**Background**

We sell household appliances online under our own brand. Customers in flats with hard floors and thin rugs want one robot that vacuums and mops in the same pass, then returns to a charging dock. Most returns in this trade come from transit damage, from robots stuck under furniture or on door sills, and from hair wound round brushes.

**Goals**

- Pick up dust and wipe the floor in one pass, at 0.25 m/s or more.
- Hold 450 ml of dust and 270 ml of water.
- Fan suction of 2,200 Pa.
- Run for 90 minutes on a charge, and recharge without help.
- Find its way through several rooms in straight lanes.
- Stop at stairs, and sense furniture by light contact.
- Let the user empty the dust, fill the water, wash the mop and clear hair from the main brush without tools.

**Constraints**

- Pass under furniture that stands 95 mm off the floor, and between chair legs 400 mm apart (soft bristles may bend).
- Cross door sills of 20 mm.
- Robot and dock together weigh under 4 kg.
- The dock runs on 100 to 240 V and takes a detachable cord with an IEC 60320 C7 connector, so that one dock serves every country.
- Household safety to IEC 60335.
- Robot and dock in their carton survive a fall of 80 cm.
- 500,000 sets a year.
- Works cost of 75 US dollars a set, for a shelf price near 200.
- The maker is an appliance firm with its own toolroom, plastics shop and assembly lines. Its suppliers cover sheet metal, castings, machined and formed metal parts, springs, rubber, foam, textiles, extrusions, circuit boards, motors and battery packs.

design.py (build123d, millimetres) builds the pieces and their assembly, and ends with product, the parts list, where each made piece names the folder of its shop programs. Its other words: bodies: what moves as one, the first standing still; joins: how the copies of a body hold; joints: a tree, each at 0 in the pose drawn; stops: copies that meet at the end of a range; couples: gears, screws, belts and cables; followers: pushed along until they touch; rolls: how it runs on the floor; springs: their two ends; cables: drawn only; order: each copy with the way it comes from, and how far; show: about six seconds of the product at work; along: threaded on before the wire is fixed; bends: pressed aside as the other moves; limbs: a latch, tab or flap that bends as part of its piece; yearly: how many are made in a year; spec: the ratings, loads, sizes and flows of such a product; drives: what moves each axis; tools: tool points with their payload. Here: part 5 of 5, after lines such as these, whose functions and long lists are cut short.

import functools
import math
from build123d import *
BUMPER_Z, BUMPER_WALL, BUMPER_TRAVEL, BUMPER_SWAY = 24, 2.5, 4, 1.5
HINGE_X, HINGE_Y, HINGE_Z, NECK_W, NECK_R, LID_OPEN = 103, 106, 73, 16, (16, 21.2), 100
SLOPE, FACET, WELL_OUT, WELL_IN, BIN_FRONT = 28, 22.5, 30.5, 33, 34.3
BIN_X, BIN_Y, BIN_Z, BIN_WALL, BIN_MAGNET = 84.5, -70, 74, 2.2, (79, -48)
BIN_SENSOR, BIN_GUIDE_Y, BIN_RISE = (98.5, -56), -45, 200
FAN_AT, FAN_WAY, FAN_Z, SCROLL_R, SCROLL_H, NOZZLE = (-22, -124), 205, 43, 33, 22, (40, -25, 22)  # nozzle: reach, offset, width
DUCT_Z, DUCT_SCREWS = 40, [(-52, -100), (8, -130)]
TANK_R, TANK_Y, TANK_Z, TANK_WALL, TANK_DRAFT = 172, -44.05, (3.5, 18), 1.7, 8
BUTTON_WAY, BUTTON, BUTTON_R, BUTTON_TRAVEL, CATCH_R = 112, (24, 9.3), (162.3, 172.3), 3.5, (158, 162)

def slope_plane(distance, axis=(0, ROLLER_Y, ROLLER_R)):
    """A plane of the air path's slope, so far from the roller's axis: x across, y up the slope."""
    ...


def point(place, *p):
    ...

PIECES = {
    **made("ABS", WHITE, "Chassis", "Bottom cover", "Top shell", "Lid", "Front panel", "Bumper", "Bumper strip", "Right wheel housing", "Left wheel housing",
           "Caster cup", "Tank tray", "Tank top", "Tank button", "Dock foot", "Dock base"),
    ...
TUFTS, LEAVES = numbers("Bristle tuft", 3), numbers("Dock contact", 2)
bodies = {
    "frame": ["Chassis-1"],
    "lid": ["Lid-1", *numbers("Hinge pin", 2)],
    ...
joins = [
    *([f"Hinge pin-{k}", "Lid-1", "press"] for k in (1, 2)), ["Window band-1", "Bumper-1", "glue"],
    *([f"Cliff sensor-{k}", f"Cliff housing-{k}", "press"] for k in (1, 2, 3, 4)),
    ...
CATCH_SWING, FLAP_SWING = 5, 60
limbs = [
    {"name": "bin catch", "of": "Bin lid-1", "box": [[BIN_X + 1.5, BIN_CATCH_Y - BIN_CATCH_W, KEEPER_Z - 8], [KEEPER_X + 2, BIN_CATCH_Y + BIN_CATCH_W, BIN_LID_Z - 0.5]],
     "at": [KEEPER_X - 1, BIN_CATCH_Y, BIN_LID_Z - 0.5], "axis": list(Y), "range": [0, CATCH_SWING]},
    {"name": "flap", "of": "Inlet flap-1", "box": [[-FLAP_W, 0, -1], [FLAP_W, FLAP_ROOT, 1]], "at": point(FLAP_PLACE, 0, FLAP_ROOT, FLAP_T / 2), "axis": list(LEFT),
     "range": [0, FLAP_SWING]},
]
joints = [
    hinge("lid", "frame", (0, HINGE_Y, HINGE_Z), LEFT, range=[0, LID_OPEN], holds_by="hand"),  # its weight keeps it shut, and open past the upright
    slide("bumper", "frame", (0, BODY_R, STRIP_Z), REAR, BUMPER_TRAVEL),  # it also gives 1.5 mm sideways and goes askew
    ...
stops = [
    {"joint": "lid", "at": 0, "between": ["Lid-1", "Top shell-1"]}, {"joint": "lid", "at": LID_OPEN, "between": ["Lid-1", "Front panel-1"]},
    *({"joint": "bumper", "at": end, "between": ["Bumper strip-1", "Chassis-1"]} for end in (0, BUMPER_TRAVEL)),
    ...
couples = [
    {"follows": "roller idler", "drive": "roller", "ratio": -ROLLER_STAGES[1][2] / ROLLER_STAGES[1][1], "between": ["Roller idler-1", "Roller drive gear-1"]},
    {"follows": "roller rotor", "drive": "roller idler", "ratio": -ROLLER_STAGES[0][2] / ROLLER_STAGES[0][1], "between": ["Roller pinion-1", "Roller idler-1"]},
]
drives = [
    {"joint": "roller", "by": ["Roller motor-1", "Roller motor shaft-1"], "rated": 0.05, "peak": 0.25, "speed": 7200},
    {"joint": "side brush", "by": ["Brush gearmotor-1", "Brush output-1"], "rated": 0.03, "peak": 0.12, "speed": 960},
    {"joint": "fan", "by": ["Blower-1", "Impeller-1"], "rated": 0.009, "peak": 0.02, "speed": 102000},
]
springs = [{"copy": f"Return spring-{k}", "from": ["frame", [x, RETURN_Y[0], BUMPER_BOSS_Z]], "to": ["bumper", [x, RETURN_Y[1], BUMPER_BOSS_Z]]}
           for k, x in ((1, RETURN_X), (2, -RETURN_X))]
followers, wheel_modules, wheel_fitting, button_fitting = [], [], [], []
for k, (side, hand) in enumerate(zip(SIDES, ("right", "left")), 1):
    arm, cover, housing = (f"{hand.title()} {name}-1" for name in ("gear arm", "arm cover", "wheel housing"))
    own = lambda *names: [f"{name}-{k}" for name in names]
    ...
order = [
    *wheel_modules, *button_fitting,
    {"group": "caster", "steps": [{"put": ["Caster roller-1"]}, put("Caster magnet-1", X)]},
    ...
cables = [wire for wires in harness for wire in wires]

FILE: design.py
product = {
    "name": "Robot vacuum and mop with dock",
    "yearly": 500000,
    "pieces": PIECES, "bodies": bodies, "joins": joins, "joints": joints, "stops": stops, "couples": couples, "drives": drives, "springs": springs,
    "followers": followers, "limbs": limbs,
    "bends": [["Throat-1", "Roller frame-1"], ["Throat-1", "Bin-1"], *([tuft, "Dock foot-1"] for tuft in TUFTS)],  # the bristles sweep over the dock's plate
    "rolls": {"along": [0, 1, 0], "wheels": [["right wheel", "Tyre-1"], ["left wheel", "Tyre-2"], ["caster roller", "Caster roller-1"]]},
    "cables": cables,
    "order": order,
    "show": [
        {"light": True, "seconds": 0.2},
        {"move": {"roll": -260, "dock": 260, "caster": 180, "roller": 720, "fan": 1440, "flap": FLAP_SWING}, "seconds": 1.1},
        {"move": {"roll": -100, "dock": 100, "caster": 360, "side brush": 1080, "roller": 2880, "fan": 5760}, "seconds": 1.6, "steady": True},
        {"move": {"bumper": BUMPER_TRAVEL, "flap": 0}, "seconds": 0.2},
        {"move": {"bumper": 0, "lid": LID_OPEN, "right button": BUTTON_TRAVEL, "left button": BUTTON_TRAVEL}, "seconds": 0.6},
        {"move": {"bin": BIN_RISE, "tank": 120, "bin catch": CATCH_SWING}, "seconds": 0.7},
        {"move": {"bin lid": 110}, "seconds": 0.5},
        {"move": {"bin lid": 0}, "seconds": 0.4},
        {"move": {"bin": 0, "tank": 0, "bin catch": 0}, "seconds": 0.6},
        {"move": {"lid": 0, "right button": 0, "left button": 0}, "seconds": 0.5},
    ],
    "tools": [{"on": "Tank tray-1", "at": [0, -105, TANK_Z[0]], "payload_kg": 0.27}],  # the mop, with 270 ml of water over it
    "spec": {
        "grams": 3360,
        "volts": 14.4, "watts": 35, "run_hours": 1.5,  # 35 W at full suction; the mean of a run is 22.4 W
        "flows": [{"of": "air", "in": point(slope_plane(FACET - 1).location, 0, 13), "out": [0, -30, 50], "open": {"flap": FLAP_SWING}, "bore": 10},
                  {"of": "air", "in": [6, BIN_Y + 1, 50], "out": [*FAN_AT, DUCT_Z - 1], "bore": 8}],
    },
}
